**Hand-over after the visit: large membrane vacuum former**

The customer's workshop makes large curved laminates and composite panels. They need an infrared membrane vacuum former: heat softens the lay-up, and vacuum pulls a rubber membrane down over the tool. We expect to build about six a year for firms like this one. They want a solid, middle-priced machine.

**Work**
- Usable area at least 3.4 x 1.3 m; tools up to 200 mm high and 800 kg.
- The hall crane sets tools down, so the whole work area must be open to the sky for loading.
- They also lay up with the tool in its working place, and want 900 mm of open height there.
- Lay-ups reach 125 °C under 0.94 bar of vacuum. Thickness varies, so the heat must be adjustable from place to place.
- They want to watch the work while it heats, and record six type T thermocouples.

**Site**
- Concrete floor, which may be drilled. The area is 6 x 5 m, including the loading position.
- Height up to 3.6 m installed. The crane hook reaches 6 m for erection.
- Empty mass under 4 t.
- Supply: 400 V, three phases with neutral, 63 A plug; dry air at 7 bar.

**People**
- Two operators. Anything moved by hand takes 300 N at most.
- If power or air fails, nothing raised may come down on anyone. Heat must be off whenever the machine is open. European machine safety rules apply.

**Our shop**
We have the usual machine builder's equipment: lathes, mills, saws, welding, tube bending, a press brake (1250 mm at most), a laser table 1500 mm wide and a paint line. Suppliers cover castings, forgings, plating, grinding, plastics, rubber, gears, circuit boards and standard machine components.

## Design

**What sets the size**

The work area, the 800 kg tool and the 900 mm opening govern the machine. Three load cases follow: lifting the heater, rolling a loaded bed, and the closed press, when the heater's weight also rests on the bed. I estimate 820 kg for the heater hood, 67 kg for the membrane frame and 1175 kg for the bed.

**1. The hood goes up and the bed comes out**

A hinged hood gives no opening at its hinge, so 900 mm over the whole bed is out of reach. A hood that travels sideways needs a second machine length, about 8 m, and the site has 6 m. So a lamp hood rises between four posts, and a wheeled bed rolls out 1750 mm underneath. The rear edge of its 3810 x 1500 mm mats then stands 75 mm in front of the posts, open to the crane.

**2. Four air cylinders lift the hood**

A chain hoist needs height above the hood and hangs the load on one line. Screw jacks keep the hood level, but need shafts and gearboxes around the frame. The site has air, so each post holds one ISO 15552 cylinder.

- Hood and frame weigh 887 x 9.81 = 8700 N.
- Bore 80 at 7 bar gives 5027 mm² x 0.7 = 3519 N each, 14,070 N together. I rate them at 70%, 9850 N. Bore 63 would give 8730 N at full pressure, which leaves nothing for friction.
- The 25 mm rod, taken as fixed at one end and free over 1134 mm, buckles at about 7.7 kN.
- The stroke is 1100 mm, of which the hood uses 1068. At 50 mm/s that takes 21 s.

One speed control feeds all four cylinders, so they stand at one pressure. Nothing else synchronises them. The guides must keep the hood square.

**3. Only the left rails guide the hood lengthwise**

Each post has a channel rail and two combination rollers 890 mm apart. The left rails leave a 62.5 mm roller 0.5 mm of play, so the hood can lean 0.525/890 x 4080 = 2.4 mm along its length. The right rails leave 5 mm each way. Four tight rails would bind, as the hood grows about 0.05 mm per kelvin between them. Each lift arm also floats 3.3 mm around its rod.

**4. Holding the hood when air or power fails**

A blocking valve on each cylinder traps its air anywhere in the stroke. Under the raised hood, spring-extended pins stand 10 mm below four hooks. If the hood sinks, its hook teeth drop into the pins' necks, and the pins can't be drawn until it is lifted. Four pins carry 2.2 kN each. Two alone would carry 4.4 kN, against 7 kN rated. Light curtains watch all four sides, with beams from 29 to 269 mm above the deck. Arms can pass over them, and the front and rear ones stand only 12.5 mm off the hood, so their height and distance must be worked out to EN ISO 13855 before release.

**5. Posts and top frame**

The posts are bought 254 x 203 mm steel channels, open towards the hood, so cylinder, rail and catch sit inside. Our press brake can't fold lips at this length, so flat bars are welded into the mouths. With 7 bar on an empty hood, 14,070 - 8040 = 6030 N pushes up on the top beams. Each 82.55 mm box beam then sees 3015 x 4081/8 = 1.54 kN·m, about 43 MPa.

**6. A bed that carries weight, not vacuum**

Atmosphere presses on the membrane and equally under the deck, so the deck carries weight only. It is 9.53 mm plate on 50.8 x 101.6 mm ribs. If two ribs share the tool at mid-span, each sees about 65 MPa and sags 1 mm.

Six 1500 kg castors carry 3.2 kN each on average while rolling. With the hood down it is (1175 + 800 + 887) x 9.81/6 = 4.7 kN. If only the end four touch, each carries 7.0 kN, too much for 600 kg castors at 5.9 kN. On a floor that is high in the middle, the middle two carry up to 28.1/2 = 14.0 kN each, against 14.7 kN. The castors must stand 240 mm high, or the bed rises with them.

The rear wheels leave their floor bars at the outer end. An arm behind the bed therefore holds four cam followers to a floor bar over the whole travel. Two home stands 2800 mm apart square the bed. Their absorbers take 272 J together, and the loaded bed brings 89 J at 0.3 m/s.

The bed's drape passes 506 mm from the hatch lip of the pump base. With the base 400 mm closer, only 106 mm would be free and nobody could stand at the panel while the bed rolls; EN ISO 13854 asks 500 mm for a body.

**7. A membrane frame that stays down or goes up**

Ball locks in the hood's corners lift the frame or leave it on the bed. They lock by spring, and each is rated at 3000 N against the frame's 657 N. Its 101.6 x 50.8 mm aluminium tubes lie flat, which makes them about three times as stiff against the membrane's inward pull as standing tubes. Pointed pins catch its 25 mm holes from 11 mm aside. The right pins leave 5.5 mm for growth: 5.5/(0.000023 x 3996) = 60 K. Clamp strips stop the sponge seal at 37% squeeze.

**8. Heat set lamp by lamp**

Seventy 375 W reflector lamps give 26 kW in 24 switched zones. Each slides 400 mm through a threaded collar and is held by a thumb screw. The same collar clamps the reflector to its bearer. Fully raised, a lamp clears the membrane over a 200 mm tool by 270 mm.

The busiest phase carries 24 x 375/230 = 39 A for lamps, and about 43 A with pump and fans. Contactors cut the lamps unless the hood is down and the bed home. Polished linings and 50 mm of mineral wool keep heat in. Five glazed windows show the work, and a sixth opening lets out the roof fans' cooling air.

**Making six a year**

No piece repays a mould or a die.
- Frames: sawn tube and bar, aluminium for the membrane frame and steel elsewhere, welded and painted. Holes that must meet panels are drilled after welding.
- Plates, panels and enclosures: laser-cut, folded where needed. The deck comes in three plates and the membrane in three lengths, to suit the 1500 mm table.
- Lamp collars, stems and pins: turned, with thread reliefs.
- Frame-lock mounts and air manifold: milled aluminium.
- Flared floor bars and pull bar: bent.
- Bought: cylinders, rollers, castors, catches, locks, pump, valves, lamps and switchgear.

**Assembly and service**

1. Weld the posts to their feet, anchor them and weld an end beam into each pair. Fit light curtains, catches and cylinders.
2. Build the hood on the floor. Lower it from above into the rails and onto the rods; its lugs rise to about 4.5 m. Fit the rod nuts, bolt on the long beams, then hang the hood's junction box.
3. Lay the floor bars and stands, roll in the bed and anchor the outer stop.
4. Lay the membrane frame on its pins.
5. Fit the pump base and cabinet, then run the cables. Lamp power and signals reach the hood in hanging loops at the rear left post. The vacuum hose trails under the bed.

Lamps change from below. Slotted shims set the rollers with their bolts only slackened. The pump is behind a hatch that hangs on hooks.

**Check against the brief**

| Target | Verdict |
|---|---|
| Area 3.4 x 1.3 m | Met: 3.81 x 1.50 m |
| Tool 800 kg | Met by the deck, at 65 MPa against 235 for S235, and by the castors if four touch; if only the middle two do, met on estimated weights with the tool near the centreline and missed further off; castor loads to be tested |
| Tool 200 mm high | Met for clearance; membrane stretch to be tested |
| Loading from above | Met, 75 mm clear of the posts |
| Opening 900 mm | 1062 mm under the lifted frame; the membrane's sag takes some of it and may take 162 mm at most, to be tested |
| 125 °C, adjustable heat | Adjustment met; temperature map to be tested |
| 0.94 bar | To be tested with the seams and seal |
| View, six thermocouples | Met, with a view from the front and right only |
| Floor 6 x 5 m | Met: 5.71 x 4.33 m, bed out, with the pull bar stowed or fitted |
| Height 3.6 m, hook 6 m | Met: 3.20 m; 1.5 m is left for slings, which asks for a spreader beam |
| Mass 4 t | 3.3 t estimated; to be weighed |
| 63 A, air 7 bar | Met: about 43 A; hood and frame need 4.3 bar |
| Hand force 300 N | Bed about 230 N at 1.2% rolling resistance, to be tested; the membrane frame, at 657 N, is lifted by the hood or the crane |
| Failure of air or power | Met fully raised; missed lower down, where only the blocking valves hold until the rods have locks; to be tested |
| Heat off when open | Two contactors in series, but a single reed switch reports the hood down; a second, safety-rated switch must be added; to be tested |
| Machine safety rules | To be assessed |
| Middle price | Not costed |

**Weak spots: all four stay open**

- If only the middle two castors touch, they carry 14.0 of their 14.7 kN, and a tool may then lie 110 mm off the bed's long centreline at most. That is close on estimated weights, so the floor must be levelled and the wheel loads measured with the hood down. Tools further off need stronger castors.
- Below the catches, a leaking valve or piston seal would let the hood sink on someone reaching in. Each piston rod needs a spring-applied lock that holds without air; how its length fits into the post has to be worked out.
- Level lifting depends on equal friction in four cylinders. The roller forces at the greatest difference must be worked out before release.
- The frame's bow under vacuum and its growth when hot need a trial. The bow must first be worked out from the membrane's pull. Heated from 20 to 125 °C, the frame would grow 9.7 mm, and its right holes would have to be slotted.

The model that follows still has rods without locks and a single switch that reports the hood down. I won't release it for building until both are put right.

design.py (build123d, millimetres) builds the pieces and their assembly, and ends with product, the parts list, where each made piece names the folder of its shop programs. Its other words: bodies: what moves as one, the first standing still; joins: how the copies of a body hold; joints: a tree, each at 0 in the pose drawn; after: joints that move first; holds_by: the pair that keeps a setting, or hand, or load; lifts_off: kept on by its weight, or free to be pulled out; stops: copies that meet at the end of a range; cables: drawn only; order: each copy with the way it comes from, and how far; show: about six seconds of the product at work; stands: false if it is held, hung or bolted down; mounted: what a wall, door or bench holds; comes_out: pulls right out; carries: the load of its use; yearly: how many are made in a year; spec: the ratings, loads, sizes and flows of such a product; drives: what moves each axis; tools: tool points with their payload. Part 1 of 5:

FILE: design.py
"""Four-post infrared membrane vacuum former: lamp hood on four air cylinders, roll-out vacuum bed, pump base and cabinet."""

import math
from collections import defaultdict
from contextlib import contextmanager
from functools import partial

from build123d import *


# ================================================================ sizes

# Sheet and plate gauges
FOIL, THIN, SKIN, GAUGE, STOUT, HEAVY = 0.91, 1.21, 1.52, 2.28, 3.04, 3.42
PLATE_5, PLATE_6, PLATE_8, PLATE_10, PLATE_13, PLATE_16 = 4.76, 6.35, 7.94, 9.53, 12.7, 15.88
CLEAR = {3: 3.4, 4: 4.5, 5: 5.5, 6: 6.6, 8: 9, 10: 11, 12: 14}  # clearance holes
RIVET_NUT, RIVET_NUT_LENGTH = 7, 9.8  # M5, where a tube is too thin for a cut thread
SUNK = {4: 9, 10: 22.4}  # ISO 10642 heads

# Portal: four lipped channel posts, open toward the hood
HEIGHT, DEPTH, SPAN = 3200, 1850, 4100
POST = dict(type="channel", w=254, h=203.2, wall=9.525)  # bought in as a formed section, drawn without its bend radii
LIP = dict(type="rect", w=31.75, h=9.525)  # welded on, as the press brake folds 1250 at most
BEAM = dict(type="box", w=82.55, h=82.55, wall=5, r=8)
POST_LENGTH = HEIGHT - PLATE_13 - PLATE_6
POST_Z = PLATE_13 + POST_LENGTH / 2
POST_SEAM = 1600  # each post is two lengths, butt-welded; its lips and its guide rail run across the seam
LOWER_LENGTH, UPPER_LENGTH = POST_SEAM - PLATE_13, HEIGHT - PLATE_6 - POST_SEAM
LOWER_Z, UPPER_Z = POST_SEAM - LOWER_LENGTH / 2, POST_SEAM + UPPER_LENGTH / 2
POST_MOUTH, POST_BACK, POST_Y = SPAN / 2, SPAN / 2 + POST["h"], (DEPTH - POST["w"]) / 2
POST_HALF = POST["w"] / 2 - POST["wall"]
LIP_OFFSET = POST_HALF - LIP["w"] / 2
FOOT_SIZE, FOOT_X = (280, 320), 2135
FOOT_HOLES = [(40, 144), (40, -144), (-115, 82), (-115, -82)]
BEAM_BOTTOM, END_BEAM_X, LONG_BEAM_Y = 3100, 2140, POST_Y
BEAM_Z = BEAM_BOTTOM + BEAM["h"] / 2
BEAM_PLATE_BOTTOM, BEAM_BOLT_Z = 3080, (3105, 3165)
BEAM_PLATE_Z = (BEAM_PLATE_BOTTOM + HEIGHT - PLATE_6) / 2
STOP_X, STOP_Z, STOP_SCREWS = 2138, 1008, [(-24, -24), (24, 24)]
EARTH_X, EARTH_Z = 2078, 590
RISERS, RISER_Y, CLEAT_Z = (-2088, -2066), DEPTH / 2 + 16, (400, 1470)  # a cable and an air tube up the rear left post, whose loops stay over the thermocouple box
POWER_CLEAT = (-2230, POST_Y - POST["w"] / 2 - 20, 620)  # the lamp cable hangs from here in a loop that stays off the floor
# Light curtains inside the posts look along all four sides, just outside the hood and from the deck up
CURTAIN, CURTAIN_Z, CURTAIN_X, CURTAIN_Y = (24, 300, 28), 930, 2203, 902.5
LENS, LENSES, CURTAIN_SCREWS = 12, range(-120, 121, 20), (-140, 140)

# Lift: an air cylinder, a channel rail, two combination rollers and a drop catch in each post
LIFT_X, LIFT_Y = 2125, 835
# Each rod's nut clamps a sleeve between two washers; the arm lies on a thrust washer, 0.6 under the upper one, and floats 3.3 each way
ROD_WASHER, THRUST_WASHER, ROD_SLEEVE, SLEEVE_LENGTH, ARM_HOLE = (21, 60, 4), (28, 48, 1.5), dict(type="tube", d=25.4, wall=2.5), 18, 32
CYLINDER_STROKE, TOP_SPARE = 1100, 12  # the hood meets its buffers and the membrane frame before the pistons meet their caps
BORE, BARREL, PISTON_ROD, PISTON, CAP_SIDE, CAP_LENGTH = 80, 86, 25, 42, 94, 43  # ISO 15552
TIE_PITCH, COLLAR, ROD_SHOULDER, PORT = 72, 45, 46, 16.66  # ISO 15552, ports G3/8
CYLINDER_Z, CYLINDER_LENGTH = 257, 2 * CAP_LENGTH + PISTON + CYLINDER_STROKE
BRACKET_TOPS, BRACKET_DROPS, BRACKET_DEPTH, BRACKET_BEND = (CYLINDER_Z, CYLINDER_Z + CYLINDER_LENGTH + PLATE_5 + PLATE_8), (38, 64), 80, 10
BRACKET_X, BRACKET_Y, BRACKET_FRONT, BRACKET_INNER = (2113, 2211), (783, 883), 2072, 768
ROD_Z = CYLINDER_Z + CYLINDER_LENGTH + ROD_SHOULDER + CYLINDER_STROKE - TOP_SPARE
ARM_Z = ROD_Z + ROD_WASHER[2] + THRUST_WASHER[2]
# The left rails guide the hood along its length with 0.5 of play; the right ones leave it 5 each way for welding and heat
RAIL, WIDE_RAIL = dict(type="channel", w=73.025, h=31.75, wall=5), dict(type="channel", w=82.55, h=31.75, wall=5)
RAIL_LENGTH, RAIL_Z, RAIL_Y = 2080, 1955, POST_Y - POST_HALF
ROLLER, ROLLER_HEIGHT, ROLLER_NOSE, ROLLER_STUD, ROLLER_SPREAD = (62.5, 20), 47, 4, (20, 15), 445
ROLLER_WASHER, ROLLER_GAP = 3, 1.2  # washers set the rollers to the rails' measured gauge, with this play at each web
CARRIAGE = dict(type="angle", w=114.3, h=57.15, wall=12.7)
CARRIAGE_LENGTH, CARRIAGE_BOLTS, CARRIAGE_HOLE, SHIM = 130, (-40, 40), 13, SKIN  # a spanner reaches the bolts from under the rim and over the roof
CARRIAGE_Y = RAIL_Y + RAIL["wall"] + ROLLER_GAP + ROLLER_HEIGHT + ROLLER_WASHER
ARM, ARM_WIDTH = dict(type="angle", w=127, h=88.9, wall=15.875), 60
CATCH_X, CATCH_Y, CATCH_Z = POST_BACK - POST["wall"] - PLATE_13, 765, 2700
CATCH_BODY, CATCH_FLANGE, CATCH_SCREWS, CATCH_PIN, CATCH_REACH, CATCH_STROKE, CATCH_GAP = (64, 68), 14, (-44, 44), 25, 96, 30, 10
CATCH_HEAD, CATCH_NECK, TOOTH, HOOK_HEIGHT = 6, (19, 18), (10, 6), 100  # a sunken hood's teeth lie in the pins' necks, and lock them

# Hood
HOOD_X, HOOD_Y, HOOD_RIM, HOOD_ROOF, RIM_SEAL = 2040, 890, 1912, 3072, 10
TUBE = 63.5
HOOD_TUBE = dict(type="box", w=TUBE, h=TUBE, wall=2.5, r=5)
CROSS = dict(type="box", w=44.45, h=44.45, wall=2.5, r=5)
BATTEN = dict(type="rect", w=50.8, h=6.35)
PAD = dict(type="rect", w=95.25, h=15.875)
BEARER = dict(type="channel", w=63.5, h=31.75, wall=5)
HOOD_BOTTOM, HOOD_TOP = HOOD_RIM + RIM_SEAL, HOOD_ROOF - STOUT
HOOD_Z, BAY_HEIGHT = (HOOD_BOTTOM + HOOD_TOP) / 2, HOOD_TOP - HOOD_BOTTOM - 2 * TUBE
CORNER_X, CORNER_Y, INNER_X, INNER_Y = HOOD_X - TUBE / 2, HOOD_Y - TUBE / 2, HOOD_X - TUBE, HOOD_Y - TUBE
PAD_Y = INNER_Y - PAD["w"] / 2
PAD_HOLES = [side * ROLLER_SPREAD + z for side in (-1, 1) for z in CARRIAGE_BOLTS]
RIM, LUG, LUG_X, LUG_Y = dict(type="rect", w=50.8, h=RIM_SEAL), (80, 66, 30), 2012, 560  # the lugs take a crane's shackles
BAY, PANEL_GAP, PANEL_LAP, PANEL_SCREW = 996, 1.5, 10, 430
BAYS, MULLIONS = [BAY * k for k in (-1.5, -0.5, 0.5, 1.5)], (-BAY, 0, BAY)
RAIL_HOLES = [x + side * PANEL_SCREW for x in BAYS for side in (-1, 1)]
BATTEN_RISE = (BAY_HEIGHT - BATTEN["w"]) / 2
END_SCREWS, END_RAIL_HOLES, END_TIE_HOLES = (-620, -380, 0, 380, 620), (-700, 0, 700), (-700, -140, 140, 700)
WINDOW_Z, WINDOW, SIGHT, PANE = 2280, (420, 280), (350, 210), (366, 226)
WINDOW_SCREWS = [(x, y) for x in (-196, 0, 196) for y in (-126, 126)]
GASKET, REVEAL, SLAT_PITCH, SLAT_TILT = 2, 57, 38, 25
PANE_POCKET, GASKET_SQUEEZED = (PANE[0] + 3, PANE[1] + 3), (PLATE_8 - PLATE_5) / 2  # the spacer limits the gaskets' squeeze to 20%
CEILING_Z, LINING_SCREW_Z, MULLION_HOLES, WOOL = 2580, 2540, (-16, 16), 50
LINING_BOTTOM, LINING_TOP, LINING_SLOT = HOOD_BOTTOM + 2, CEILING_Z - 2, (12, 6.6)  # the linings grow 4 mm when hot
CROSS_Z = CEILING_Z + BEARER["h"] + CROSS["h"] / 2
CROSS_TOP, CROSS_HOLES = CROSS_Z + CROSS["h"] / 2, (730, 790)
FAN_SIDE, FAN_BORE, FAN_HEIGHT, FAN_HOLES = 225, 214, 80, 170
BUFFER, BUFFER_LENGTH = dict(type="rect", w=38, h=BEAM_BOTTOM - HOOD_ROOF), 150
JUNCTION_Y, JUNCTION_Z, JUNCTION = 500, 2830, (280, 260, 110)
ENTRY_X, ENTRY_Z, HOOD_GLAND = (-1700, -1650), 2780, 20
MOUNT_SIDE, MOUNT_HEIGHT, MOUNT_SCREWS, MOUNT_LEADS, FRAME_LOCK = 57.15, 28, (-16, 16), [(-21, 0), (-16, 16)], (50, 56)
SHOULDER, FOAM_PAD, SHOULDER_WASHER = 8, (28, 10), (8.4, 24, 2)  # frame locks and latch magnets float on a shoulder screw and a foam pad
MOUNT_RADIUS, MOUNT_LEAD, MOUNT_BORE, SHOULDER_HOLE = 4, 7, 14, 8.5
MOUNT_X, LEAD_EXIT_Z = HOOD_X - HOOD_TUBE["wall"] - MOUNT_SIDE / 2, 2800

# Lamps: five rows of fourteen, each set for height by hand
LAMP_PITCH, ROW_PITCH, LAMP_UP, LAMP_DOWN = 268, 280, 162, 238
LAMP_X, LAMP_Y = [LAMP_PITCH * (k - 6.5) for k in range(14)], [ROW_PITCH * k for k in range(-2, 3)]
STEM = dict(type="tube", d=12.7, wall=3)
STEM_THREAD, STEM_THREAD_LENGTH = 10, 8  # M10 x 1 lamp nipple thread
COLLAR_HEX, COLLAR_BODY, COLLAR_SPIGOT, COLLAR_THREAD, COLLAR_BORE = 25.4, 42, 8, 18, 12.9  # M18 x 1
THUMB_DROP, STEM_CHAMFER = 30, 0.3  # room for fingers under the reflector
RELIEF_WIDTH, RELIEF_DEPTH = 2, 0.7
COLLAR_Z = CEILING_Z - FOIL
HOLDER_Z = COLLAR_Z - COLLAR_BODY - LAMP_UP
STEM_LENGTH = LAMP_UP + COLLAR_BODY + COLLAR_SPIGOT + LAMP_DOWN
HOLDER, HOLDER_FLOOR, E27, GLOBE, GLOBE_DROP, GRIP = (42, 58), 30, 26.5, 125, 115, (16, 20)  # IEC 60061 E27
DUCT_OFFSET, DUCT_LENGTH, DUCT_TERMINAL = 90, 3700, 22
PYROMETER_X, LIMIT_SENSOR_X, PYROMETER_Y = 2 * LAMP_PITCH, 6 * LAMP_PITCH, ROW_PITCH / 2

# Bed
BED_X, BED_Y, BED_TOP, BED_TRAVEL = 1965, 820, 781, 1750
TOP_RAIL = dict(type="box", w=101.6, h=101.6, wall=5, r=8)
SILL = dict(type="box", w=101.6, h=76.2, wall=5, r=8)
END_SILL = dict(type="box", w=50.8, h=76.2, wall=3, r=6)
RIB = dict(type="box", w=50.8, h=101.6, wall=3, r=6)
CORNER_UPRIGHT = dict(TOP_RAIL, h=RIB["w"])
TRACK = dict(type="rect", w=31.75, h=31.75)  # the wheels run on the floor between two of these
WHEEL, TREAD, CASTOR_HEIGHT, CASTOR_PLATE, CASTOR_HOLES = 200, 50, 240, (140, 110, 8), (105, 80)
WHEEL_X, WHEEL_Y, TRACK_PLAY, TRACK_LENGTH, TRACK_Y, TRACK_ANCHORS = 1740, 690, 3, 1640, -20, (-760, 0, 760)
TRACK_X, TRACK_FLARE, TRACK_FLARE_ANGLE, TRACK_BEND = WHEEL_X + TREAD / 2 + TRACK_PLAY, 160, 25, 100
BED_BOTTOM = CASTOR_HEIGHT + PLATE_13
SILL_Z, RIB_Z = BED_BOTTOM + SILL["h"] / 2, BED_TOP - PLATE_10 - RIB["h"] / 2
UPRIGHT_LENGTH = RIB_Z - RIB["h"] / 2 - BED_BOTTOM - SILL["h"]
UPRIGHT_X, UPRIGHT_Z = 610, BED_BOTTOM + SILL["h"] + UPRIGHT_LENGTH / 2
SIDE_Y, END_X, RIB_LENGTH = BED_Y - TOP_RAIL["w"] / 2, BED_X - RIB["w"] / 2, 2 * (BED_Y - TOP_RAIL["w"])
DECK, DECK_Y = 1350, 875  # three plates, as the laser table is 1500 wide
RIBS = [side * x for x in (230, DECK / 2, 1100, 1520, END_X) for side in (1, -1)]
SKIRT_PANEL = UPRIGHT_LENGTH + 58
SKIRT_SCREW_RISE, SKIRT_MIDDLE_SCREWS, SKIRT_OUTER_SCREWS = UPRIGHT_LENGTH / 2 + 15, (-520, 0, 520), (-585, 0, 585)
SKIRT_OUTER_X = (UPRIGHT_X + TOP_RAIL["w"] / 2 + BED_X - RIB["w"]) / 2
SKIRT_HOLES = [*SKIRT_MIDDLE_SCREWS, *(side * SKIRT_OUTER_X + x for side in (-1, 1) for x in SKIRT_OUTER_SCREWS)]
SKIRT_END_RISE = 130
VALVE_Z, VALVE_PORTS, VALVE_AXIS, VALVE_SCREWS, VALVE_SOCKET, LEVER = 478, 85, 45, (-50, 50), (3, 23), 215
PIPE, PASSAGE = dict(type="tube", d=31.75, wall=3.175), 25  # for DN25 sockets
VALVE_BALL = 48
HEADER, HEADER_LENGTH = dict(type="box", w=50.8, h=50.8, wall=3, r=6), 2 * DECK + 120
DECK_PORT, RISER_TOP = 32, BED_TOP - 3  # the risers stand in the deck's ports and are welded from above
STUB_LENGTH, RISER_LENGTH = BED_Y + VALVE_SOCKET[1] - HEADER["w"] / 2, RISER_TOP - VALVE_Z - HEADER["h"] / 2
DRAPE_SEAM = 850  # four lengths with bonded seams, as the laser table is 1500 wide
RUBBER, DRAPE_BEND, DRAPE, DRAPE_END, FOLD_BACK, FOLD_TIP, FOLD_ANGLE = 2, 4, 222, 122, 146, (200, 272), 53
PIN, PIN_HEIGHT, PIN_TIP, PIN_COLLAR, PIN_STUD, PIN_X, PIN_Y = 14, 40, (3, 16), (28, 4), (12, 9), 1998, 848  # M12 x 1
# The pins find the frame from 11 aside; the two stout ones at the left locate it, and the right ones leave 5.5 for its growth when hot
PIN_HOLE, DATUM_PIN, DATUM_TIP = 25, 22, (3, 22)
SENSOR_BOX, SENSOR_X, SENSOR_Y, SENSOR_Z, SENSOR_SCREWS = (390, 140, 75), -1725, 1050, 848, (-120, 120)  # its sockets are 85 behind the hood
SENSOR_SHELF_Z, SENSOR_BEND = 289, 9
LATCH, DAMPER, SWITCH_GAP, SWITCH_LENGTH = (40, 27), 25, 2, 70
STAND_WIDTH, STAND_HEIGHT, STAND_FOOT, STAND_Z, STAND_GAP, STAND_BEND = 220, 315, 150, 278, LATCH[1] + FOAM_PAD[1], 12
STAND_X, STAND_GUSSETS, STAND_LATCH, STAND_SWITCH, STAND_ANCHORS = 1400, (-92, 92), -50, 48, [(-45, 60), (45, 60)]  # two stands square the bed
# An arm behind the bed holds four rollers to a bar on the floor over the whole travel, and meets the outer stop
GUIDE_X, GUIDE_FRONT, GUIDE_REAR, GUIDE_PADS, GUIDE_PAD = 230, -780, 1320, (-740, -240, 260, 760, 1260), 60
FOLLOWER, FOLLOWER_COLLAR, FOLLOWER_STUD, FOLLOWER_PLAY, FOLLOWER_Y, FOLLOWER_Z = (35, 18), 9, (16, 32), 0.2, (1065, 1290), 56
FOLLOWER_X, FOLLOWER_PLATE = (TRACK["w"] + FOLLOWER[0]) / 2 + FOLLOWER_PLAY, 116
HEAD_Y = GUIDE_FRONT + BED_TRAVEL + STAND_GAP
HEAD_WIDTH, HEAD_BOTTOM, HEAD_Z, HEAD_DAMPERS, HEAD_LATCH, HEAD_NOTCH = 320, 22, 48, (-135, 135), 85, 56
KEEL_LENGTH = GUIDE_REAR - HEAD_Y - PLATE_10
OUTER_STOP, OUTER_STOP_ANCHORS = dict(type="angle", w=88.9, h=69.85, wall=12.7), [(-100, 50), (100, 50)]
SADDLE_AT, FLOOR_DUCT, FLOOR_DUCT_X = (-1240, 100), (290, 1040, 48), -2940
# The pull bar screws onto the bed's tow pads, with its legs outside the valve levers' sweep, and is drawn stowed on two more behind the cabinet
PULL_TUBE, PULL_BEND, PULL_STUB, PULL_LEG, PULL_ANGLE, PULL_OFFSET = dict(type="tube", d=25.4, wall=2.5), 65, 170, 680, 70, 48
PULL_FOOT, PULL_WASHER, PULL_STOWED = (130, 42), (13, 24, 2.5), (-180, 930)

# Membrane frame
FRAME_TUBE = dict(type="box", w=101.6, h=50.8, wall=5, r=6)  # lies flat against the membrane's pull
FRAME_END_MITRE = 2  # relieves the ends of the long tubes for the bend of the corner plates
FRAME_X, FRAME_Y, FRAME_SEAL, MEMBRANE = 2030, 880, dict(type="rect", w=20, h=8), 2
FRAME_BOTTOM = BED_TOP + RUBBER + FRAME_SEAL["h"] + MEMBRANE
FRAME_Z, FRAME_TOP = FRAME_BOTTOM + FRAME_TUBE["h"] / 2, FRAME_BOTTOM + FRAME_TUBE["h"]
STRIP, STRIP_INSET, SEAL_INSET = dict(type="rect", w=25.4, h=5), 12.7, 75  # the strips land on the bed at 37% squeeze of the seal
STRIP_SCREWS, END_STRIP_SCREWS = range(-1890, 1891, 140), range(-750, 751, 125)
CORNER_LEG, CORNER_SCREWS, CORNER_HEIGHT, CORNER_BEND = 190, (122, 168), 42, 3
SEAM_STRIP, CORNER_NOTCH = 80, 55  # a strip laps each seam by 40 a side, and the corners are cut clear of the pins
PICK_UP, PICK_UP_HEIGHT, PICK_UP_TIP, PICK_UP_COLLAR, PICK_UP_NECK = 16, 40, (4, 10), (34, 4), (11, 16, 6)
PICK_UP_STUD, PICK_UP_RELIEF, STUD_WASHER = (8, 19), 0.85, (8.4, 16, 1.6)
STROKE, LOCK_Z = round(HOOD_RIM - FRAME_TOP, 1), HOOD_RIM + PICK_UP_COLLAR[1]
MOUNT_Z = LOCK_Z + FRAME_LOCK[1] + FOAM_PAD[1] + MOUNT_HEIGHT / 2
BREATHER, BREATHER_FELT = (1270, 1500), 3  # three mats edge to edge, each on a slotted plate that leads its air to a port
AIR_SLOT, AIR_SLOTS, AIR_SLOT_LENGTH = 8, (0, *(side * x for x in (DECK - BREATHER[0], 240, 400, 560) for side in (-1, 1))), 900

# Pump base and cabinet, measured from the base's front: x to the right, y to the rear
STATION = Pos(-2550, -1770, 0) * Rot(0, 0, 90)  # leaves a body's room, 506, between the hatch and the rolling bed
BASE_WIDTH, BASE_DEPTH, BASE_TOP, BASE_FOOT = 820, 440, 595, 80
BASE_FLOOR = PLATE_16 + PLATE_8
BASE_FEET = [(side * (BASE_WIDTH - BASE_FOOT) / 2, y) for side in (-1, 1) for y in (BASE_FOOT / 2, BASE_DEPTH - BASE_FOOT / 2)]
BASE_WALL = BASE_TOP - STOUT - BASE_FLOOR
BASE_Z = BASE_FLOOR + BASE_WALL / 2
HATCH, HATCHWAY, HATCH_SCREWS, VENT = (700, 500), (620, 470), (-330, 330), 90
HATCH_DROP, HATCH_LIP, HATCH_HOOKS, HOOK_BLOCK, HOOK_REACH = 10, 10, (-200, 200), (40, 24), 15  # it hangs on two hooks while its screws are out
HOSE_WAY, HOSE_HOLE, HOSE_SLOT, SLOT, CABLE_WAY = (200, 360), 54, (330, 75), (160, 72), (300, 70)
MAINS_ENTRY, AIR_ENTRY, GLAND, MAINS_PLUG, PLUG_BODY = (-330, 330), (-360, 470), 32, (60, 780), 100
PUMP_Y, PUMP_FEET, PUMP_MOUNT, PUMP_INLET = 200, [(x, y) for x in (-190, 130) for y in (-102, 102)], 20, 250
PUMP_Z = BASE_FLOOR + PUMP_MOUNT
G1, G14, PIPE_11, PIPE_19 = 33.25, 13.16, 2.309, 1.337  # ISO 228 G1 and G1/4, and their pitches
AIR_Z, AIR_X, AIR_SCREWS = 470, (-250, -110, 10, 200, 340), ((-32, 32), (-32, 32), (-32, 32), (-62, 62), (-32, 32))
AIR_RAIL, AIR_RAIL_LENGTH, AIR_RAIL_X = dict(type="rect", w=50.8, h=9.525), 690, 45
AIR_WALL = BASE_DEPTH - GAUGE - AIR_RAIL["h"]
BASE_FAN, BASE_STUD, CABINET_STUD, DOOR_STUD, HOOD_STUD_Y, STUD = (280, 290), (-180, 380), (220, 370), (-300, 690), 660, 16
MANIFOLD, MANIFOLD_BODY, MANIFOLD_EAR, MANIFOLD_PORTS = (146, 31.75, 38.1), 108, 6, (-39, -13, 13, 39)
GALLERY, GALLERY_Z, GALLERY_LENGTH, PORT_CORE, PORT_DEPTH = 11, 20, 102, 11.8, 8
BANJO, SPEED_CONTROL = 30, 30  # the pressure switch sits in the manifold's inlet, and the speed control in the switch's
CABINET_WIDTH, CABINET_TOP, DOOR_Y, DOOR_DEPTH = 750, 1695, 115, 20
CABINET_FRONT, CABINET_WALL = DOOR_Y + DOOR_DEPTH + 1, CABINET_TOP - BASE_TOP - 2 * GAUGE
CABINET_Z, CABINET_Y, CABINET_DEPTH = (BASE_TOP + CABINET_TOP) / 2, (CABINET_FRONT + BASE_DEPTH) / 2, BASE_DEPTH - CABINET_FRONT
CABINET_MOUTH, CABINET_BOLTS, CABLE_WAY_Y = (700, 1030), [(x, y) for x in (-280, 280) for y in (190, 290)], 350
SIDE_PLUG, SIDE_PLUG_Z, HINGE_Z, HINGE_OFFSET = 60, 709, (760, 1530), 6.5
# Door fittings: across from the middle, and height above the floor
CONTROLLERS, RECORDER, PILOTS = [(x, 1525) for x in (-250, -80, 90)], (85, 1227), [(262, 1297), (262, 1164)]
KEY_PITCH, KEY_FIRST, KEY_ROWS, SOCKET_ROW = 43.5, -186, (911, 838, 765), 985
SOCKETS = [(KEY_FIRST + KEY_PITCH * k, SOCKET_ROW) for k in range(12)]
ROCKERS = [(KEY_FIRST + KEY_PITCH * k, z) for z in KEY_ROWS for k in range(8)]
BUTTONS = [(KEY_FIRST + KEY_PITCH * k, z) for z in KEY_ROWS for k in (8, 9)]
ISOLATOR, ISOLATOR_SCREWS, DOOR_STOP, LOCKS = (289, 804), [(-24, -24), (24, 24)], (10, 682), [(323, 1148), (0, 1628)]
CONTROLLER_CUT, RECORDER_CUT, SOCKET_CUT, ROCKER_CUT, BUSH = (92, 92), (260, 260), (16, 30), (22, 28.5), 22  # IEC 61554; IEC 60947-5-1
LOCK_GRIP = CABINET_FRONT + SKIN - DOOR_Y + 0.5
STOP_COLLAR = (BUSH + 0.5, 70, 1)
# Back plate and its gear, across and up from the plate's middle
BACK_PLATE, BOSS, BOSS_HEIGHT, BOSSES = (660, 990), 25.4, 15, [(x, y) for x in (-310, 310) for y in (-475, 475)]
DIN_LENGTH, DIN_HEIGHT, DIN_ROWS, DIN_SCREWS = 520, 7.5, (400, 195, -245, -410), (-245, 245)  # EN 60715 TH35
CROSS_DUCTS, SIDE_DUCTS, CROSS_DUCT_SCREWS, SIDE_DUCT_SCREWS = (300, 95, -160, -330), (-295, 295), (-200, 200), (-380, 380)
THYRISTORS, THYRISTOR_SCREWS = [(x, -32) for x in (-210, -110, -10)], (-92, 92)
BOARD, BOARD_AT, BOARD_HOLES, STANDOFF = (120, 80, 1.6), (160, -32), [(x, y) for x in (-54, 54) for y in (-34, 34)], 10
BOARD_RADIUS, CROSS_DUCT_LENGTH, SIDE_DUCT_LENGTH = 3, 540, 880
DIN_UNITS = {  # width, height, depth, poles
    "Distribution block": (90, 90, 55, 5), "Power supply": (50, 110, 110, 4), "Safety relay": (45, 100, 110, 6), "Process controller": (140, 100, 75, 16),
    "Zone fuse bank": (216, 82, 68, 12), "Limit contactor": (55, 110, 115, 3), "Pump starter": (45, 100, 95, 3), "Control breaker": (54, 85, 70, 3),
    "Lamp breaker": (72, 85, 70, 4), "Fan relay": (18, 85, 65, 2), "Power terminals": (64, 60, 55, 5), "Terminal row": (340, 60, 45, 42)}
DIN_SPOTS = {
    "Distribution block": [(-180, 0)], "Power supply": [(-60, 0)], "Safety relay": [(20, 0)], "Process controller": [(150, 0)], "Zone fuse bank": [(-115, 1), (115, 1)],
    "Limit contactor": [(-190, 2), (-120, 2)], "Lamp breaker": [(-50, 2)], "Pump starter": [(20, 2)], "Control breaker": [(120, 2)], "Fan relay": [(75, 2)],
    "Power terminals": [(-140, 3)], "Terminal row": [(63, 3)]}

# ================================================================ features that many pieces share

X, Y, Z = Vector(1, 0, 0), Vector(0, 1, 0), Vector(0, 0, 1)
STANDING = (Align.CENTER, Align.CENTER, Align.MIN)


def grid(xs, ys, zs=(0,)):
    return [(x, y, z) for x in xs for y in ys for z in zs]


def both(value):
    return (-value, value)


def rod(d, length, way, points=((0, 0, 0),), mode=Mode.ADD):
    """Round bars that start at the points."""
    with Locations(*[Plane(p, z_dir=way).location for p in points]):
        Cylinder(d / 2, length, align=STANDING, mode=mode)


def drill(d, depth, way, points=((0, 0, 0),)):
    rod(d, depth, way, points, Mode.SUBTRACT)


def countersink(size, thickness, points=((0, 0, 0),)):
    """Through a plate that stands on the points, for heads on its upper face."""
    depth = (SUNK[size] - CLEAR[size]) / 2
    drill(CLEAR[size], thickness, Z, points)
    with Locations(*[Vector(p) + (thickness - depth) * Z for p in points]):
        Cone(CLEAR[size] / 2, SUNK[size] / 2, depth, align=STANDING, mode=Mode.SUBTRACT)


def slab(width, depth, height, points=((0, 0, 0),), mode=Mode.ADD):
    """Boxes that stand on the points."""
    with Locations(*points):
        Box(width, depth, height, align=STANDING, mode=mode)


def hexagon(across, low, high):
    with BuildSketch(Plane.XY.offset(low), mode=Mode.PRIVATE) as outline:
        RegularPolygon(across / 2, 6, major_radius=False)
    extrude(outline.sketch, amount=high - low)


def turned(*profile):
    """A body of revolution about Z from (diameter, z) corners."""
    with BuildSketch(Plane.XZ, mode=Mode.PRIVATE) as half:
        Polygon(*[(d / 2, z) for d, z in profile], align=None)
    revolve(half.sketch, Axis.Z)


def stock(section, length):
    """A sawn length along X, about its middle."""
    kind, w, h, wall = section["type"], section.get("w"), section.get("h"), section.get("wall")
    with BuildSketch(Plane.YZ.offset(-length / 2), mode=Mode.PRIVATE) as outline:
        if kind == "rect":
            Rectangle(w, h)
        elif kind == "box":
            RectangleRounded(w, h, section["r"])
            RectangleRounded(w - 2 * wall, h - 2 * wall, section["r"] - wall, mode=Mode.SUBTRACT)
        elif kind == "tube":
            Circle(section["d"] / 2)
            Circle(section["d"] / 2 - wall, mode=Mode.SUBTRACT)
        elif kind == "angle":
            Polygon((0, 0), (w, 0), (w, wall), (wall, wall), (wall, h), (0, h), align=None)
        else:
            Polygon((-w / 2, 0), (w / 2, 0), (w / 2, h), (w / 2 - wall, h), (w / 2 - wall, wall), (wall - w / 2, wall), (wall - w / 2, h), (-w / 2, h), align=None)
    extrude(outline.sketch, amount=length)


def blank(width, height, thickness, radius=0):
    """A flat rectangle on z = 0."""
    with BuildSketch(mode=Mode.PRIVATE) as outline:
        RectangleRounded(width, height, radius) if radius else Rectangle(width, height)
    extrude(outline.sketch, amount=thickness)


def sheet(corners, thickness, plane=Plane.XY):
    with BuildSketch(plane, mode=Mode.PRIVATE) as outline:
        Polygon(*corners, align=None)
    extrude(outline.sketch, amount=thickness, dir=plane.z_dir)


def cut_out(width, height, points=((0, 0),), radius=0, plane=Plane.XY, depth=60):
    with BuildSketch(plane, mode=Mode.PRIVATE) as openings:
        with Locations(*points):
            RectangleRounded(width, height, radius) if radius else Rectangle(width, height)
    extrude(openings.sketch, amount=depth, dir=plane.z_dir, mode=Mode.SUBTRACT)


def fold(start, end, leg, thickness, radius, angle=90, plane=Plane.XY):
    """A bend to the left of the edge from start to end, and its leg (a length or an outline); gives the leg's plane."""
    start, end = plane.from_local_coords(start), plane.from_local_coords(end)
    edge, width = Plane(start, end - start, plane.z_dir), (end - start).length
    centre = thickness + radius if angle > 0 else -radius
    with BuildSketch(Plane(start, edge.x_dir, -edge.y_dir), mode=Mode.PRIVATE) as section:
        Rectangle(width, thickness, align=Align.MIN)
    revolve(section.sketch, Axis(start + edge.z_dir * centre, edge.x_dir * angle), abs(angle))
    flange = Plane(edge.location * Pos(0, 0, centre) * Rot(angle, 0, 0) * Pos(0, 0, -centre))
    sheet(leg if isinstance(leg, list) else [(0, 0), (width, 0), (width, leg), (0, leg)], thickness, flange)
    return flange


def barbs(width, span, panel=SKIN):
    """Snap wedges on both sides of a body that is pushed through a cut-out of that width."""
    with BuildSketch(Plane.XZ, mode=Mode.PRIVATE) as wedges:
        Polygon((width / 2 - 1, -panel), (width / 2 - 1, -panel - 8), (width / 2 - 0.2, -panel - 8), (width / 2 + 0.5, -panel - 0.5), (width / 2 + 0.5, -panel), align=None)
        mirror(about=Plane.YZ)
    extrude(wedges.sketch, amount=span / 2, both=True)


# ================================================================ portal


def make_post(hand=1, stop=False):
    """The lower length, up along X and open toward +Z; hand is the side of its outer flange."""
    flange, wall = POST["w"] / 2, POST["wall"]
    heights = [top - drop - LOWER_Z for top in BRACKET_TOPS for drop in BRACKET_DROPS]
    with BuildPart() as post:
        stock(POST, LOWER_LENGTH)
        drill(CLEAR[8], wall, Z, grid(heights, [hand * (y - POST_Y) for y in BRACKET_Y]))
        drill(CLEAR[8], wall, -hand * Y, grid(heights, [hand * flange], [POST_BACK - x for x in BRACKET_X]))
        for side in (-1, 1):
            drill(8, wall, -side * Y, [(EARTH_Z - LOWER_Z, side * flange, POST_BACK - EARTH_X)])
        for d, levels in ((LENS, LENSES), (CLEAR[5], CURTAIN_SCREWS)):
            drill(d, wall, hand * Y, grid([CURTAIN_Z + z - LOWER_Z for z in levels], [-hand * flange], [POST_BACK - CURTAIN_X]))
        if stop:
            drill(12, wall, -hand * Y, [(STOP_Z - LOWER_Z, hand * flange, POST_BACK - STOP_X)])
            drill(4, wall, -hand * Y, [(STOP_Z + up - LOWER_Z, hand * flange, POST_BACK - STOP_X - across) for across, up in STOP_SCREWS])
    return post.part


def make_stop_post():
    return make_post(-1, stop=True)


def make_upper_post():
    with BuildPart() as post:
        stock(POST, UPPER_LENGTH)
    return post.part


def make_post_lip():
    with BuildPart() as lip:
        stock(LIP, POST_LENGTH)
        drill(10, LIP["h"], Z, grid([z - POST_Z for z in BEAM_BOLT_Z], [0], [-LIP["h"] / 2]))
    return lip.part


def make_outer_post_lip():
    """A light curtain looks through it."""
    with BuildPart() as lip:
        add(make_post_lip())
        for d, levels in ((LENS, LENSES), (CLEAR[5], CURTAIN_SCREWS)):
            drill(d, LIP["h"], Z, grid([CURTAIN_Z + z - POST_Z for z in levels], [CURTAIN_Y - POST_Y - LIP_OFFSET], [-LIP["h"] / 2]))
    return lip.part


def make_foot_plate():
    with BuildPart() as foot:
        blank(*FOOT_SIZE, PLATE_13, 10)
        drill(CLEAR[12], PLATE_13, Z, FOOT_HOLES)
    return foot.part


def make_guide_rail(section=RAIL):
    with BuildPart() as rail:
        stock(section, RAIL_LENGTH)
    return rail.part


def make_wide_guide_rail():
    return make_guide_rail(WIDE_RAIL)


def make_end_beam():
    with BuildPart() as beam:
        stock(BEAM, DEPTH - 2 * POST["w"])
        drill(6, BEAM["wall"], -Z, [(0, 0, BEAM["h"] / 2)])  # weld vent
    return beam.part


def make_long_beam():
    with BuildPart() as beam:
        stock(BEAM, SPAN - 2 * PLATE_10)
        drill(6, BEAM["wall"], -Z, [(0, 0, BEAM["h"] / 2)])  # weld vent
    return beam.part


def make_beam_plate():
    with BuildPart() as plate:
        blank(POST["w"], 2 * (BEAM_PLATE_Z - BEAM_PLATE_BOTTOM), PLATE_10)
        drill(CLEAR[10], PLATE_10, Z, grid(both(LIP_OFFSET), [z - BEAM_PLATE_Z for z in BEAM_BOLT_Z]))
    return plate.part


def make_post_cap():
    with BuildPart() as cap:
        blank(POST["h"] + PLATE_10, POST["w"], PLATE_6, 2)
    return cap.part


def make_top_buffer():
    with BuildPart() as buffer:
        stock(BUFFER, BUFFER_LENGTH)
    return buffer.part


def make_cylinder_bracket(hand=-1):
    """About the cylinder's axis; its two flanges screw into the post's outer corner."""
    bend = PLATE_8 + BRACKET_BEND
    web, flange = POST_BACK - POST["wall"] - LIFT_X, POST_Y + POST_HALF - LIFT_Y
    front, inner, relief = BRACKET_FRONT - LIFT_X, BRACKET_INNER - LIFT_Y, 2
    corners = [(front, inner), (front, flange - bend), (web - bend - relief, flange - bend), (web - bend, flange - bend - relief), (web - bend, inner)]
    corners = [(x, hand * y) for x, y in corners]
    with BuildPart() as bracket:
        sheet(corners, PLATE_8)
        for first in (1, 3):
            fold(*corners[first:first + 2][::hand], BRACKET_DEPTH - bend, PLATE_8, BRACKET_BEND)
        drill(COLLAR + 0.5, PLATE_8, Z)
        drill(CLEAR[10], PLATE_8, Z, grid(both(TIE_PITCH / 2), both(TIE_PITCH / 2)))
        drill(8, PLATE_8, -X, grid([web], [hand * (y - LIFT_Y) for y in BRACKET_Y], BRACKET_DROPS))
        drill(8, PLATE_8, -hand * Y, grid([x - LIFT_X for x in BRACKET_X], [hand * flange], BRACKET_DROPS))
    return bracket.part


def make_mirrored_cylinder_bracket():
    return make_cylinder_bracket(1)


def make_cylinder_shim():
    """Chosen in thickness to make up its cylinder's length, which ISO 15552 lets run 4.8 over."""
    with BuildPart() as shim:
        blank(CAP_SIDE, CAP_SIDE, PLATE_5, 6)
        drill(COLLAR + 1, PLATE_5, Z)
        drill(CLEAR[10], PLATE_5, Z, grid(both(TIE_PITCH / 2), both(TIE_PITCH / 2)))
    return shim.part


def make_rod_sleeve():
    with BuildPart() as sleeve:
        stock(ROD_SLEEVE, SLEEVE_LENGTH)
    return sleeve.part


def make_catch_pad():
    with BuildPart() as pad:
        blank(CATCH_BODY[0] + 6, 2 * max(CATCH_SCREWS) + 32, PLATE_13, 6)
        drill(10, PLATE_13, Z, grid([0], CATCH_SCREWS))
    return pad.part


def make_floor_rail():
    """Its guiding face is z = 0; the front end is flared to lead the wheels in."""
    end, half = TRACK_LENGTH / 2, TRACK["h"] / 2
    with BuildPart() as rail:
        blank(TRACK_LENGTH, TRACK["h"], TRACK["w"])
        fold((end, half), (end, -half), TRACK_FLARE, TRACK["w"], TRACK_BEND - TRACK["w"] / 2, TRACK_FLARE_ANGLE)
        drill(CLEAR[12], TRACK["h"], Y, grid(TRACK_ANCHORS, [-half], [TRACK["w"] / 2]))
    return rail.part


def make_home_stand():
    """Stands behind the bed with a shock absorber, a latch magnet and a home switch."""
    bend, half = PLATE_10 + STAND_BEND, STAND_WIDTH / 2
    with BuildPart() as stand:
        sheet([(-half, bend), (half, bend), (half, STAND_FOOT), (-half, STAND_FOOT)], PLATE_10)
        fold((half, bend), (-half, bend), STAND_HEIGHT - bend, PLATE_10, STAND_BEND)
        drill(CLEAR[12], PLATE_10, Z, STAND_ANCHORS)
        drill(DAMPER + 0.5, PLATE_10, Y, [(0, 0, STAND_Z)])
        drill(SHOULDER_HOLE, PLATE_10, Y, [(STAND_LATCH, 0, STAND_Z)])
        drill(12, PLATE_10, Y, [(STAND_SWITCH, 0, STAND_Z)])
    return stand.part


def make_stand_gusset():
    depth, height, relief = STAND_FOOT - PLATE_10 - 10, STAND_HEIGHT - PLATE_10 - 10, STAND_BEND + 3
    with BuildPart() as gusset:
        sheet([(relief, 0), (depth, 0), (depth, 12), (12, height), (0, height), (0, relief)], PLATE_6)
    return gusset.part


def make_guide_bar():
    with BuildPart() as bar:
        stock(TRACK, GUIDE_REAR - GUIDE_FRONT)
        countersink(10, TRACK["h"], grid([y - (GUIDE_FRONT + GUIDE_REAR) / 2 for y in GUIDE_PADS], [0], [-TRACK["h"] / 2]))
    return bar.part


def make_guide_pad():
    """Lifts the guide bar over the cables that cross it."""
    with BuildPart() as pad:
        blank(GUIDE_PAD, GUIDE_PAD, PLATE_16, 6)
        drill(CLEAR[12], PLATE_16, Z)
    return pad.part


def make_outer_stop():
    with BuildPart() as stop:
        stock(OUTER_STOP, HEAD_WIDTH)
        drill(CLEAR[12], OUTER_STOP["wall"], Z, OUTER_STOP_ANCHORS)
    return stop.part


# ================================================================ hood


def make_hood_corner_post():
    wall = HOOD_TUBE["wall"]
    with BuildPart() as post:
        stock(HOOD_TUBE, HOOD_TOP - HOOD_BOTTOM)
        drill(CLEAR[6], wall, -Z, grid([MOUNT_Z - HOOD_Z], MOUNT_SCREWS, [TUBE / 2]))
        drill(16, wall, Z, [(LEAD_EXIT_Z - HOOD_Z, 0, -TUBE / 2)])
    return post.part


def drilled_tube(section, length, xs, ys=(0,), d=RIVET_NUT):
    """A box tube with screw holes in its +Z wall."""
    with BuildPart() as tube:
        stock(section, length)
        drill(d, section["wall"], -Z, grid(xs, ys, [section["h"] / 2]))
    return tube.part


def make_hood_long_rail():
    return drilled_tube(HOOD_TUBE, 2 * INNER_X, RAIL_HOLES)


def make_hood_end_rail():
    return drilled_tube(HOOD_TUBE, 2 * INNER_Y, END_RAIL_HOLES)


def make_hood_mullion():
    return drilled_tube(HOOD_TUBE, BAY_HEIGHT, [LINING_SCREW_Z - HOOD_Z], MULLION_HOLES)


def make_hood_cross_member():
    return drilled_tube(CROSS, 2 * INNER_Y, [*(y + DUCT_OFFSET for y in LAMP_Y), *CROSS_HOLES])


def make_hood_end_tie():
    return drilled_tube(CROSS, 2 * INNER_Y, END_TIE_HOLES)


def make_roof_bow():
    with BuildPart() as bow:
        stock(CROSS, 2 * INNER_Y)
        drill(6, CROSS["wall"], Z, [(0, 0, -CROSS["h"] / 2)])  # weld vent
    return bow.part


def make_panel_batten(holes=both(PANEL_SCREW)):
    with BuildPart() as batten:
        stock(BATTEN, 2 * max(holes) + 60)
        drill(5, BATTEN["h"], Z, grid(holes, [0], [-BATTEN["h"] / 2]))
    return batten.part


def make_end_batten():
    return make_panel_batten(END_SCREWS)


def make_carriage_pad():
    with BuildPart() as pad:
        stock(PAD, BAY_HEIGHT)
        drill(10, PAD["h"], Z, grid(PAD_HOLES, [0], [-PAD["h"] / 2]))
    return pad.part


def make_lift_arm():
    with BuildPart() as arm:
        stock(ARM, ARM_WIDTH)
        drill(ARM_HOLE, ARM["wall"], Z, [(0, LIFT_X - HOOD_X, 0)])
    return arm.part


def make_carriage():
    wall, middle = CARRIAGE["wall"], LIFT_X - HOOD_X - SHIM
    with BuildPart() as carriage:
        stock(CARRIAGE, CARRIAGE_LENGTH)
        drill(ROLLER_STUD[0], wall, Z, [(0, middle, 0)])
        drill(CARRIAGE_HOLE, wall, Y, grid(CARRIAGE_BOLTS, [0], [PAD_Y - CARRIAGE_Y]))
    return carriage.part


def make_carriage_shim():
    """Slotted, so that it is changed with the bolts only slackened."""
    with BuildPart() as shim:
        blank(44, CARRIAGE_LENGTH, SHIM, 3)
        cut_out(44 + CARRIAGE_HOLE, CARRIAGE_HOLE, grid([22], CARRIAGE_BOLTS), 5)
    return shim.part


def make_catch_hook():
    """Its tooth's tip is y = 0."""
    (width, depth), middle = TOOTH, CATCH_X - CATCH_REACH + CATCH_HEAD + CATCH_NECK[1] / 2 - HOOD_X
    with BuildPart() as hook:
        sheet([(0, depth), (middle - width / 2, depth), (middle - width / 2, 0), (middle + width / 2, 0), (middle + width / 2, 30), (0, HOOK_HEIGHT)], PLATE_13)
    return hook.part


def make_lifting_lug():
    width, height, eye = LUG
    with BuildPart() as lug:
        sheet([(-width / 2, 0), (width / 2, 0), (width / 2, height), (-width / 2, height)], PLATE_13)
        fillet(lug.edges().filter_by(Axis.Z).group_by(Axis.Y)[-1], eye)
        drill(eye, PLATE_13, Z, [(0, height / 2)])
    return lug.part


def make_long_rim_seal(length=2 * INNER_X):
    with BuildPart() as seal:
        stock(RIM, length)
    return seal.part


def make_end_rim_seal():
    return make_long_rim_seal(2 * INNER_Y)


def make_buffer_seat():
    """Carries the roof panel where a top buffer meets it."""
    with BuildPart() as seat:
        stock(CROSS, BUFFER_LENGTH)
    return seat.part


def make_lamp_bearer():
    with BuildPart() as bearer:
        stock(BEARER, 2 * INNER_X + 2 * CROSS["w"] - 10)
        drill(COLLAR_THREAD, BEARER["wall"], Z, grid(LAMP_X, [0]))
    return bearer.part


def window_opening(y):
    cut_out(*SIGHT, [(0, y)], 3)
    drill(CLEAR[5], 10, Z, [(u, y + v) for u, v in WINDOW_SCREWS])


def hood_panel(width, screws):
    blank(width, BAY_HEIGHT + 2 * PANEL_LAP, SKIN, 2)
    drill(CLEAR[5], SKIN, Z, grid(screws, both(BATTEN_RISE)))


def make_front_panel():
    with BuildPart() as panel:
        hood_panel(BAY - PANEL_GAP, both(PANEL_SCREW))
        window_opening(WINDOW_Z - HOOD_Z)
    return panel.part


def make_rear_panel():
    with BuildPart() as panel:
        hood_panel(BAY - PANEL_GAP, both(PANEL_SCREW))
    return panel.part


def make_rear_entry_panel():
    with BuildPart() as panel:
        hood_panel(BAY - PANEL_GAP, both(PANEL_SCREW))
        drill(HOOD_GLAND + 0.5, SKIN, Z, grid([BAYS[0] - x for x in ENTRY_X], [ENTRY_Z - HOOD_Z]))
    return panel.part


def make_end_panel(entry=False):
    with BuildPart() as panel:
        hood_panel(2 * CARRIAGE_Y - 4, END_SCREWS)
        window_opening(WINDOW_Z - HOOD_Z)
        if entry:
            cut_out(150, 60, [(-JUNCTION_Y, JUNCTION_Z - HOOD_Z)], 10)
    return panel.part


def make_end_entry_panel():
    return make_end_panel(entry=True)


def make_roof_panel():
    with BuildPart() as roof:
        blank(BAY - PANEL_GAP, 2 * HOOD_Y - 30, STOUT, 2)
        drill(FAN_BORE, STOUT, Z)
        drill(CLEAR[5], STOUT, Z, grid(both(FAN_HOLES / 2), both(FAN_HOLES / 2)))
        drill(CLEAR[5], STOUT, Z, grid(both(PANEL_SCREW), both(CORNER_Y)))
    return roof.part


def window_ring(thickness, opening=SIGHT, hole=CLEAR[5]):
    with BuildPart() as ring:
        blank(*WINDOW, thickness, 4)
        cut_out(*opening, radius=3 if opening == SIGHT else 2)
        drill(hole, thickness, Z, WINDOW_SCREWS)
    return ring.part


def make_window_frame():
    return window_ring(STOUT)


def make_window_gasket():
    with BuildPart() as gasket:
        blank(PANE_POCKET[0] - 0.4, PANE_POCKET[1] - 0.4, GASKET, 2)
        cut_out(*SIGHT, radius=3)
    return gasket.part


def make_window_spacer():
    return window_ring(PLATE_8, PANE_POCKET)


def make_window_backing():
    return window_ring(PLATE_6, hole=5)


def make_outlet_guard():
    """Keeps fingers out of the cooling air's outlet."""
    with BuildPart() as guard:
        blank(*WINDOW, SKIN, 4)
        drill(CLEAR[5], SKIN, Z, WINDOW_SCREWS)
        cut_out(112, 5, grid((-118, 0, 118), range(-100, 101, 8)), 2)
    return guard.part


def make_window_reveal():
    """Half of the collar between the skins."""
    half, end = SIGHT[0] / 2, SIGHT[0] / 2 - THIN
    with BuildPart() as reveal:
        sheet([(-half, -REVEAL / 2), (end, -REVEAL / 2), (end, REVEAL / 2), (-half, REVEAL / 2)], THIN)
        fold((end, REVEAL / 2), (end, -REVEAL / 2), SIGHT[1], THIN, THIN)
    return reveal.part


def make_window_slat():
    with BuildPart() as slat:
        blank(SIGHT[0], 44, THIN)
    return slat.part


def make_front_lining(windows=True):
    """Half of a long wall, from the middle mullion outward and from the window line."""
    bottom, top = LINING_BOTTOM - WINDOW_Z, LINING_TOP - WINDOW_Z
    with BuildPart() as lining:
        sheet([(0.5, bottom), (INNER_X - 3, bottom), (INNER_X - 3, top), (0.5, top)], FOIL)
        cut_out(*LINING_SLOT, lining_holes(), 3)
        if windows:
            cut_out(*SIGHT, grid(BAYS[2:], [0]), 3)
    return lining.part


def lining_holes():
    low = grid([x for x in RAIL_HOLES if x > 0], [HOOD_BOTTOM + TUBE / 2 - WINDOW_Z])
    return low + grid([x + dx for x in MULLIONS for dx in MULLION_HOLES if x + dx > 0], [LINING_SCREW_Z - WINDOW_Z])


def make_rear_lining():
    return make_front_lining(windows=False)


def end_lining_holes():
    return grid(END_RAIL_HOLES, [HOOD_BOTTOM + TUBE / 2 - WINDOW_Z]) + grid(END_TIE_HOLES, [CROSS_Z - WINDOW_Z])


def make_end_lining():
    bottom, top, tabs, half = LINING_BOTTOM - WINDOW_Z, LINING_TOP - WINDOW_Z, CROSS_TOP - WINDOW_Z - 4, INNER_Y - 2 * FOIL - 1
    with BuildPart() as lining:
        sheet([(-half, bottom), (half, bottom), (half, top), (half - 40, top), (half - 40, tabs), (40 - half, tabs), (40 - half, top), (-half, top)], FOIL)
        cut_out(BEARER["w"] + 4, 2 * (tabs - top), grid(LAMP_Y, [tabs]))
        cut_out(*SIGHT, radius=3)
        cut_out(*LINING_SLOT, end_lining_holes(), 3)
        fold((half, top), (half, bottom), 18, FOIL, 1)
        fold((-half, bottom), (-half, top), 18, FOIL, 1)
    return lining.part

def reflector(first, last):
    """A ceiling sheet from x = first to last, with holes for the lamp collars and slots for the cooling air."""
    columns, half = [x for x in LAMP_X if first < x < last], INNER_Y - 6
    sheet([(first, -half), (last, -half), (last, half), (first, half)], FOIL)
    drill(COLLAR_THREAD + 3, FOIL, Z, grid(columns, LAMP_Y))
    cut_out(180, 16, grid(columns, [*both(1.5 * ROW_PITCH), *both(2.5 * ROW_PITCH)]), 4)


def make_inner_reflector():
    with BuildPart() as ceiling:
        reflector(0.5, 4 * LAMP_PITCH - 0.5)
        drill(COLLAR_THREAD + 0.5, FOIL, Z, [(PYROMETER_X, PYROMETER_Y)])
    return ceiling.part


def make_outer_reflector():
    with BuildPart() as ceiling:
        reflector(4 * LAMP_PITCH + 0.5, INNER_X - 5)
        drill(COLLAR_THREAD + 0.5, FOIL, Z, [(LIMIT_SENSOR_X, PYROMETER_Y)])
    return ceiling.part


def make_lamp_collar():
    """Screws the reflector to the bearer and guides one stem; its shoulder is z = 0."""
    root = COLLAR_THREAD - 2 * RELIEF_DEPTH
    with BuildPart() as collar:
        hexagon(COLLAR_HEX, -COLLAR_BODY, 0)
        turned((0, 0), (root, 0), (root, RELIEF_WIDTH), (COLLAR_THREAD, RELIEF_WIDTH), (COLLAR_THREAD, COLLAR_SPIGOT - 0.8), (COLLAR_THREAD - 1.6, COLLAR_SPIGOT), (0, COLLAR_SPIGOT))
        drill(COLLAR_BORE, COLLAR_BODY + COLLAR_SPIGOT, -Z, [(0, 0, COLLAR_SPIGOT)])
        drill(5, COLLAR_HEX / 2, Y, [(0, -COLLAR_HEX / 2, -THUMB_DROP)])
    return collar.part


def make_lamp_stem():
    """Its lower shoulder is z = 0."""
    root, bore = STEM_THREAD - 2 * RELIEF_DEPTH, STEM["d"] - 2 * STEM["wall"]
    end = [(STEM["d"], 0), (root, 0), (root, RELIEF_WIDTH), (STEM_THREAD, RELIEF_WIDTH), (STEM_THREAD, STEM_THREAD_LENGTH - 0.7), (STEM_THREAD - 1.4, STEM_THREAD_LENGTH),
           (bore + 2 * STEM_CHAMFER, STEM_THREAD_LENGTH), (bore, STEM_THREAD_LENGTH - STEM_CHAMFER)]
    with BuildPart() as stem:
        turned(*[(d, -z) for d, z in end[::-1]], *[(d, STEM_LENGTH + z) for d, z in end])
    return stem.part


def make_lock_mount():
    """Carries a frame lock inside a corner post, and lets it float 3 each way."""
    with BuildPart() as mount:
        blank(MOUNT_SIDE, MOUNT_SIDE, MOUNT_HEIGHT, MOUNT_RADIUS)
        drill(MOUNT_BORE, MOUNT_HEIGHT, Z)
        drill(MOUNT_LEAD, MOUNT_HEIGHT, Z, MOUNT_LEADS)
        drill(6, 18, -X, grid([MOUNT_SIDE / 2], MOUNT_SCREWS, [MOUNT_HEIGHT / 2]))
    return mount.part


def make_foam_pad():
    with BuildPart() as pad:
        rod(*FOAM_PAD, Z)
        drill(SHOULDER_HOLE, FOAM_PAD[1], Z)
    return pad.part


# ================================================================ bed


def bed_rail(section, length, height):
    with BuildPart() as rail:
        stock(section, length)
        drill(5, section["wall"], -Y, grid(SKIRT_HOLES, [section["w"] / 2], [height]))
    return rail.part


def make_bed_top_rail():
    return bed_rail(TOP_RAIL, 2 * BED_X, UPRIGHT_Z + SKIRT_SCREW_RISE - RIB_Z)


def make_bed_bottom_rail():
    return bed_rail(SILL, 2 * (BED_X - STOUT), UPRIGHT_Z - SKIRT_SCREW_RISE - SILL_Z)


def cross_tube(section):
    with BuildPart() as tube:
        stock(section, RIB_LENGTH)
        drill(6, section["wall"], Z, [(0, 0, -section["h"] / 2)])  # weld vent
    return tube.part


def make_bed_rib():
    return cross_tube(RIB)


def make_bed_sill():
    return cross_tube(SILL)


def make_bed_end_sill():
    return cross_tube(END_SILL)


def make_bed_upright():
    return drilled_tube(TOP_RAIL, UPRIGHT_LENGTH, [VALVE_Z + z - UPRIGHT_Z for z in VALVE_SCREWS], d=5)


def make_bed_corner_upright():
    return drilled_tube(CORNER_UPRIGHT, UPRIGHT_LENGTH, both(SKIRT_END_RISE), d=5)


def make_bed_rail_cap():
    with BuildPart() as cap:
        blank(SILL["w"], SILL["h"], STOUT, SILL["r"])
    return cap.part


def make_tow_pad():
    """Takes one of the pull bar's M12 knobs."""
    with BuildPart() as pad:
        blank(110, 42, PLATE_13, 4)
        drill(12, PLATE_13, Z)
    return pad.part


def make_pull_bar():
    """Its ends stand on z = 0, and its grip comes 920 above the floor when it is on the bed."""
    half, slope = UPRIGHT_X + PULL_OFFSET, math.radians(PULL_ANGLE)
    leg = [(0, 0), (0, PULL_STUB), (PULL_LEG * math.sin(slope), PULL_STUB + PULL_LEG * math.cos(slope))]
    with BuildPart() as bar:
        with BuildLine() as path:
            FilletPolyline(*[(-half, *p) for p in leg], *[(half, *p) for p in leg[::-1]], radius=PULL_BEND)
        with BuildSketch():
            with Locations((-half, 0)):
                Circle(PULL_TUBE["d"] / 2)
                Circle(PULL_TUBE["d"] / 2 - PULL_TUBE["wall"], mode=Mode.SUBTRACT)
        sweep(path=path.wire())
    return bar.part


def make_pull_bar_foot():
    with BuildPart() as foot:
        blank(*PULL_FOOT, PLATE_13, 6)
        drill(CLEAR[12], PLATE_13, Z, [(-PULL_OFFSET / 2, 0)])
        drill(CLEAR[12], PLATE_13, Z, [(PULL_OFFSET / 2, 0)])  # weld vent
    return foot.part


def make_guide_arm():
    with BuildPart() as arm:
        stock(SILL, GUIDE_REAR - BED_Y)
    return arm.part


def make_arm_head():
    """Carries the shock absorbers and the latch magnet that meet the outer stop; y is the height above the floor."""
    half, neck, notch = HEAD_WIDTH / 2, SILL["w"] / 2 - SILL["r"], HEAD_NOTCH / 2
    side = [(notch, FOLLOWER_Z), (notch, HEAD_BOTTOM), (half, HEAD_BOTTOM), (half, 2 * HEAD_Z), (neck, BED_BOTTOM)]
    with BuildPart() as head:
        sheet(side + [(-x, y) for x, y in side[::-1]], PLATE_10)
        drill(DAMPER + 0.5, PLATE_10, Z, grid(HEAD_DAMPERS, [HEAD_Z]))
        drill(SHOULDER_HOLE, PLATE_10, Z, [(HEAD_LATCH, HEAD_Z)])
    return head.part


def make_arm_web():
    with BuildPart() as web:
        blank(KEEL_LENGTH, BED_BOTTOM - FOLLOWER_Z - PLATE_13, PLATE_13)
    return web.part


def make_roller_plate():
    with BuildPart() as plate:
        blank(FOLLOWER_PLATE, KEEL_LENGTH, PLATE_13)
        drill(FOLLOWER_STUD[0] + 1, PLATE_13, Z, grid(both(FOLLOWER_X), [y - GUIDE_REAR + KEEL_LENGTH / 2 for y in FOLLOWER_Y]))
    return plate.part


def make_castor_pad():
    with BuildPart() as pad:
        blank(CASTOR_PLATE[0] + 10, CASTOR_PLATE[1] + 10, PLATE_13, 10)
        drill(10, PLATE_13, Z, grid(both(CASTOR_HOLES[0] / 2), both(CASTOR_HOLES[1] / 2)))
    return pad.part


def make_middle_deck_plate():
    with BuildPart() as deck:
        blank(DECK, 2 * DECK_Y, PLATE_10)
        drill(DECK_PORT, PLATE_10, Z)
    return deck.part


def make_end_deck_plate():
    with BuildPart() as deck:
        add(make_middle_deck_plate())
        drill(PIN_STUD[0], PLATE_10, Z, grid([PIN_X - DECK], both(PIN_Y)))
    return deck.part


def make_vacuum_header():
    with BuildPart() as header:
        stock(HEADER, HEADER_LENGTH)
        drill(PASSAGE, HEADER["wall"], -Z, grid((-DECK, 0, DECK), [0], [HEADER["h"] / 2]))
        drill(PASSAGE, HEADER["wall"], Y, grid(both(UPRIGHT_X - VALVE_PORTS), [-HEADER["w"] / 2]))
    return header.part


def make_header_cap():
    with BuildPart() as cap:
        blank(HEADER["w"], HEADER["h"], STOUT, HEADER["r"])
    return cap.part


def make_vacuum_riser():
    with BuildPart() as pipe:
        stock(PIPE, RISER_LENGTH)
    return pipe.part
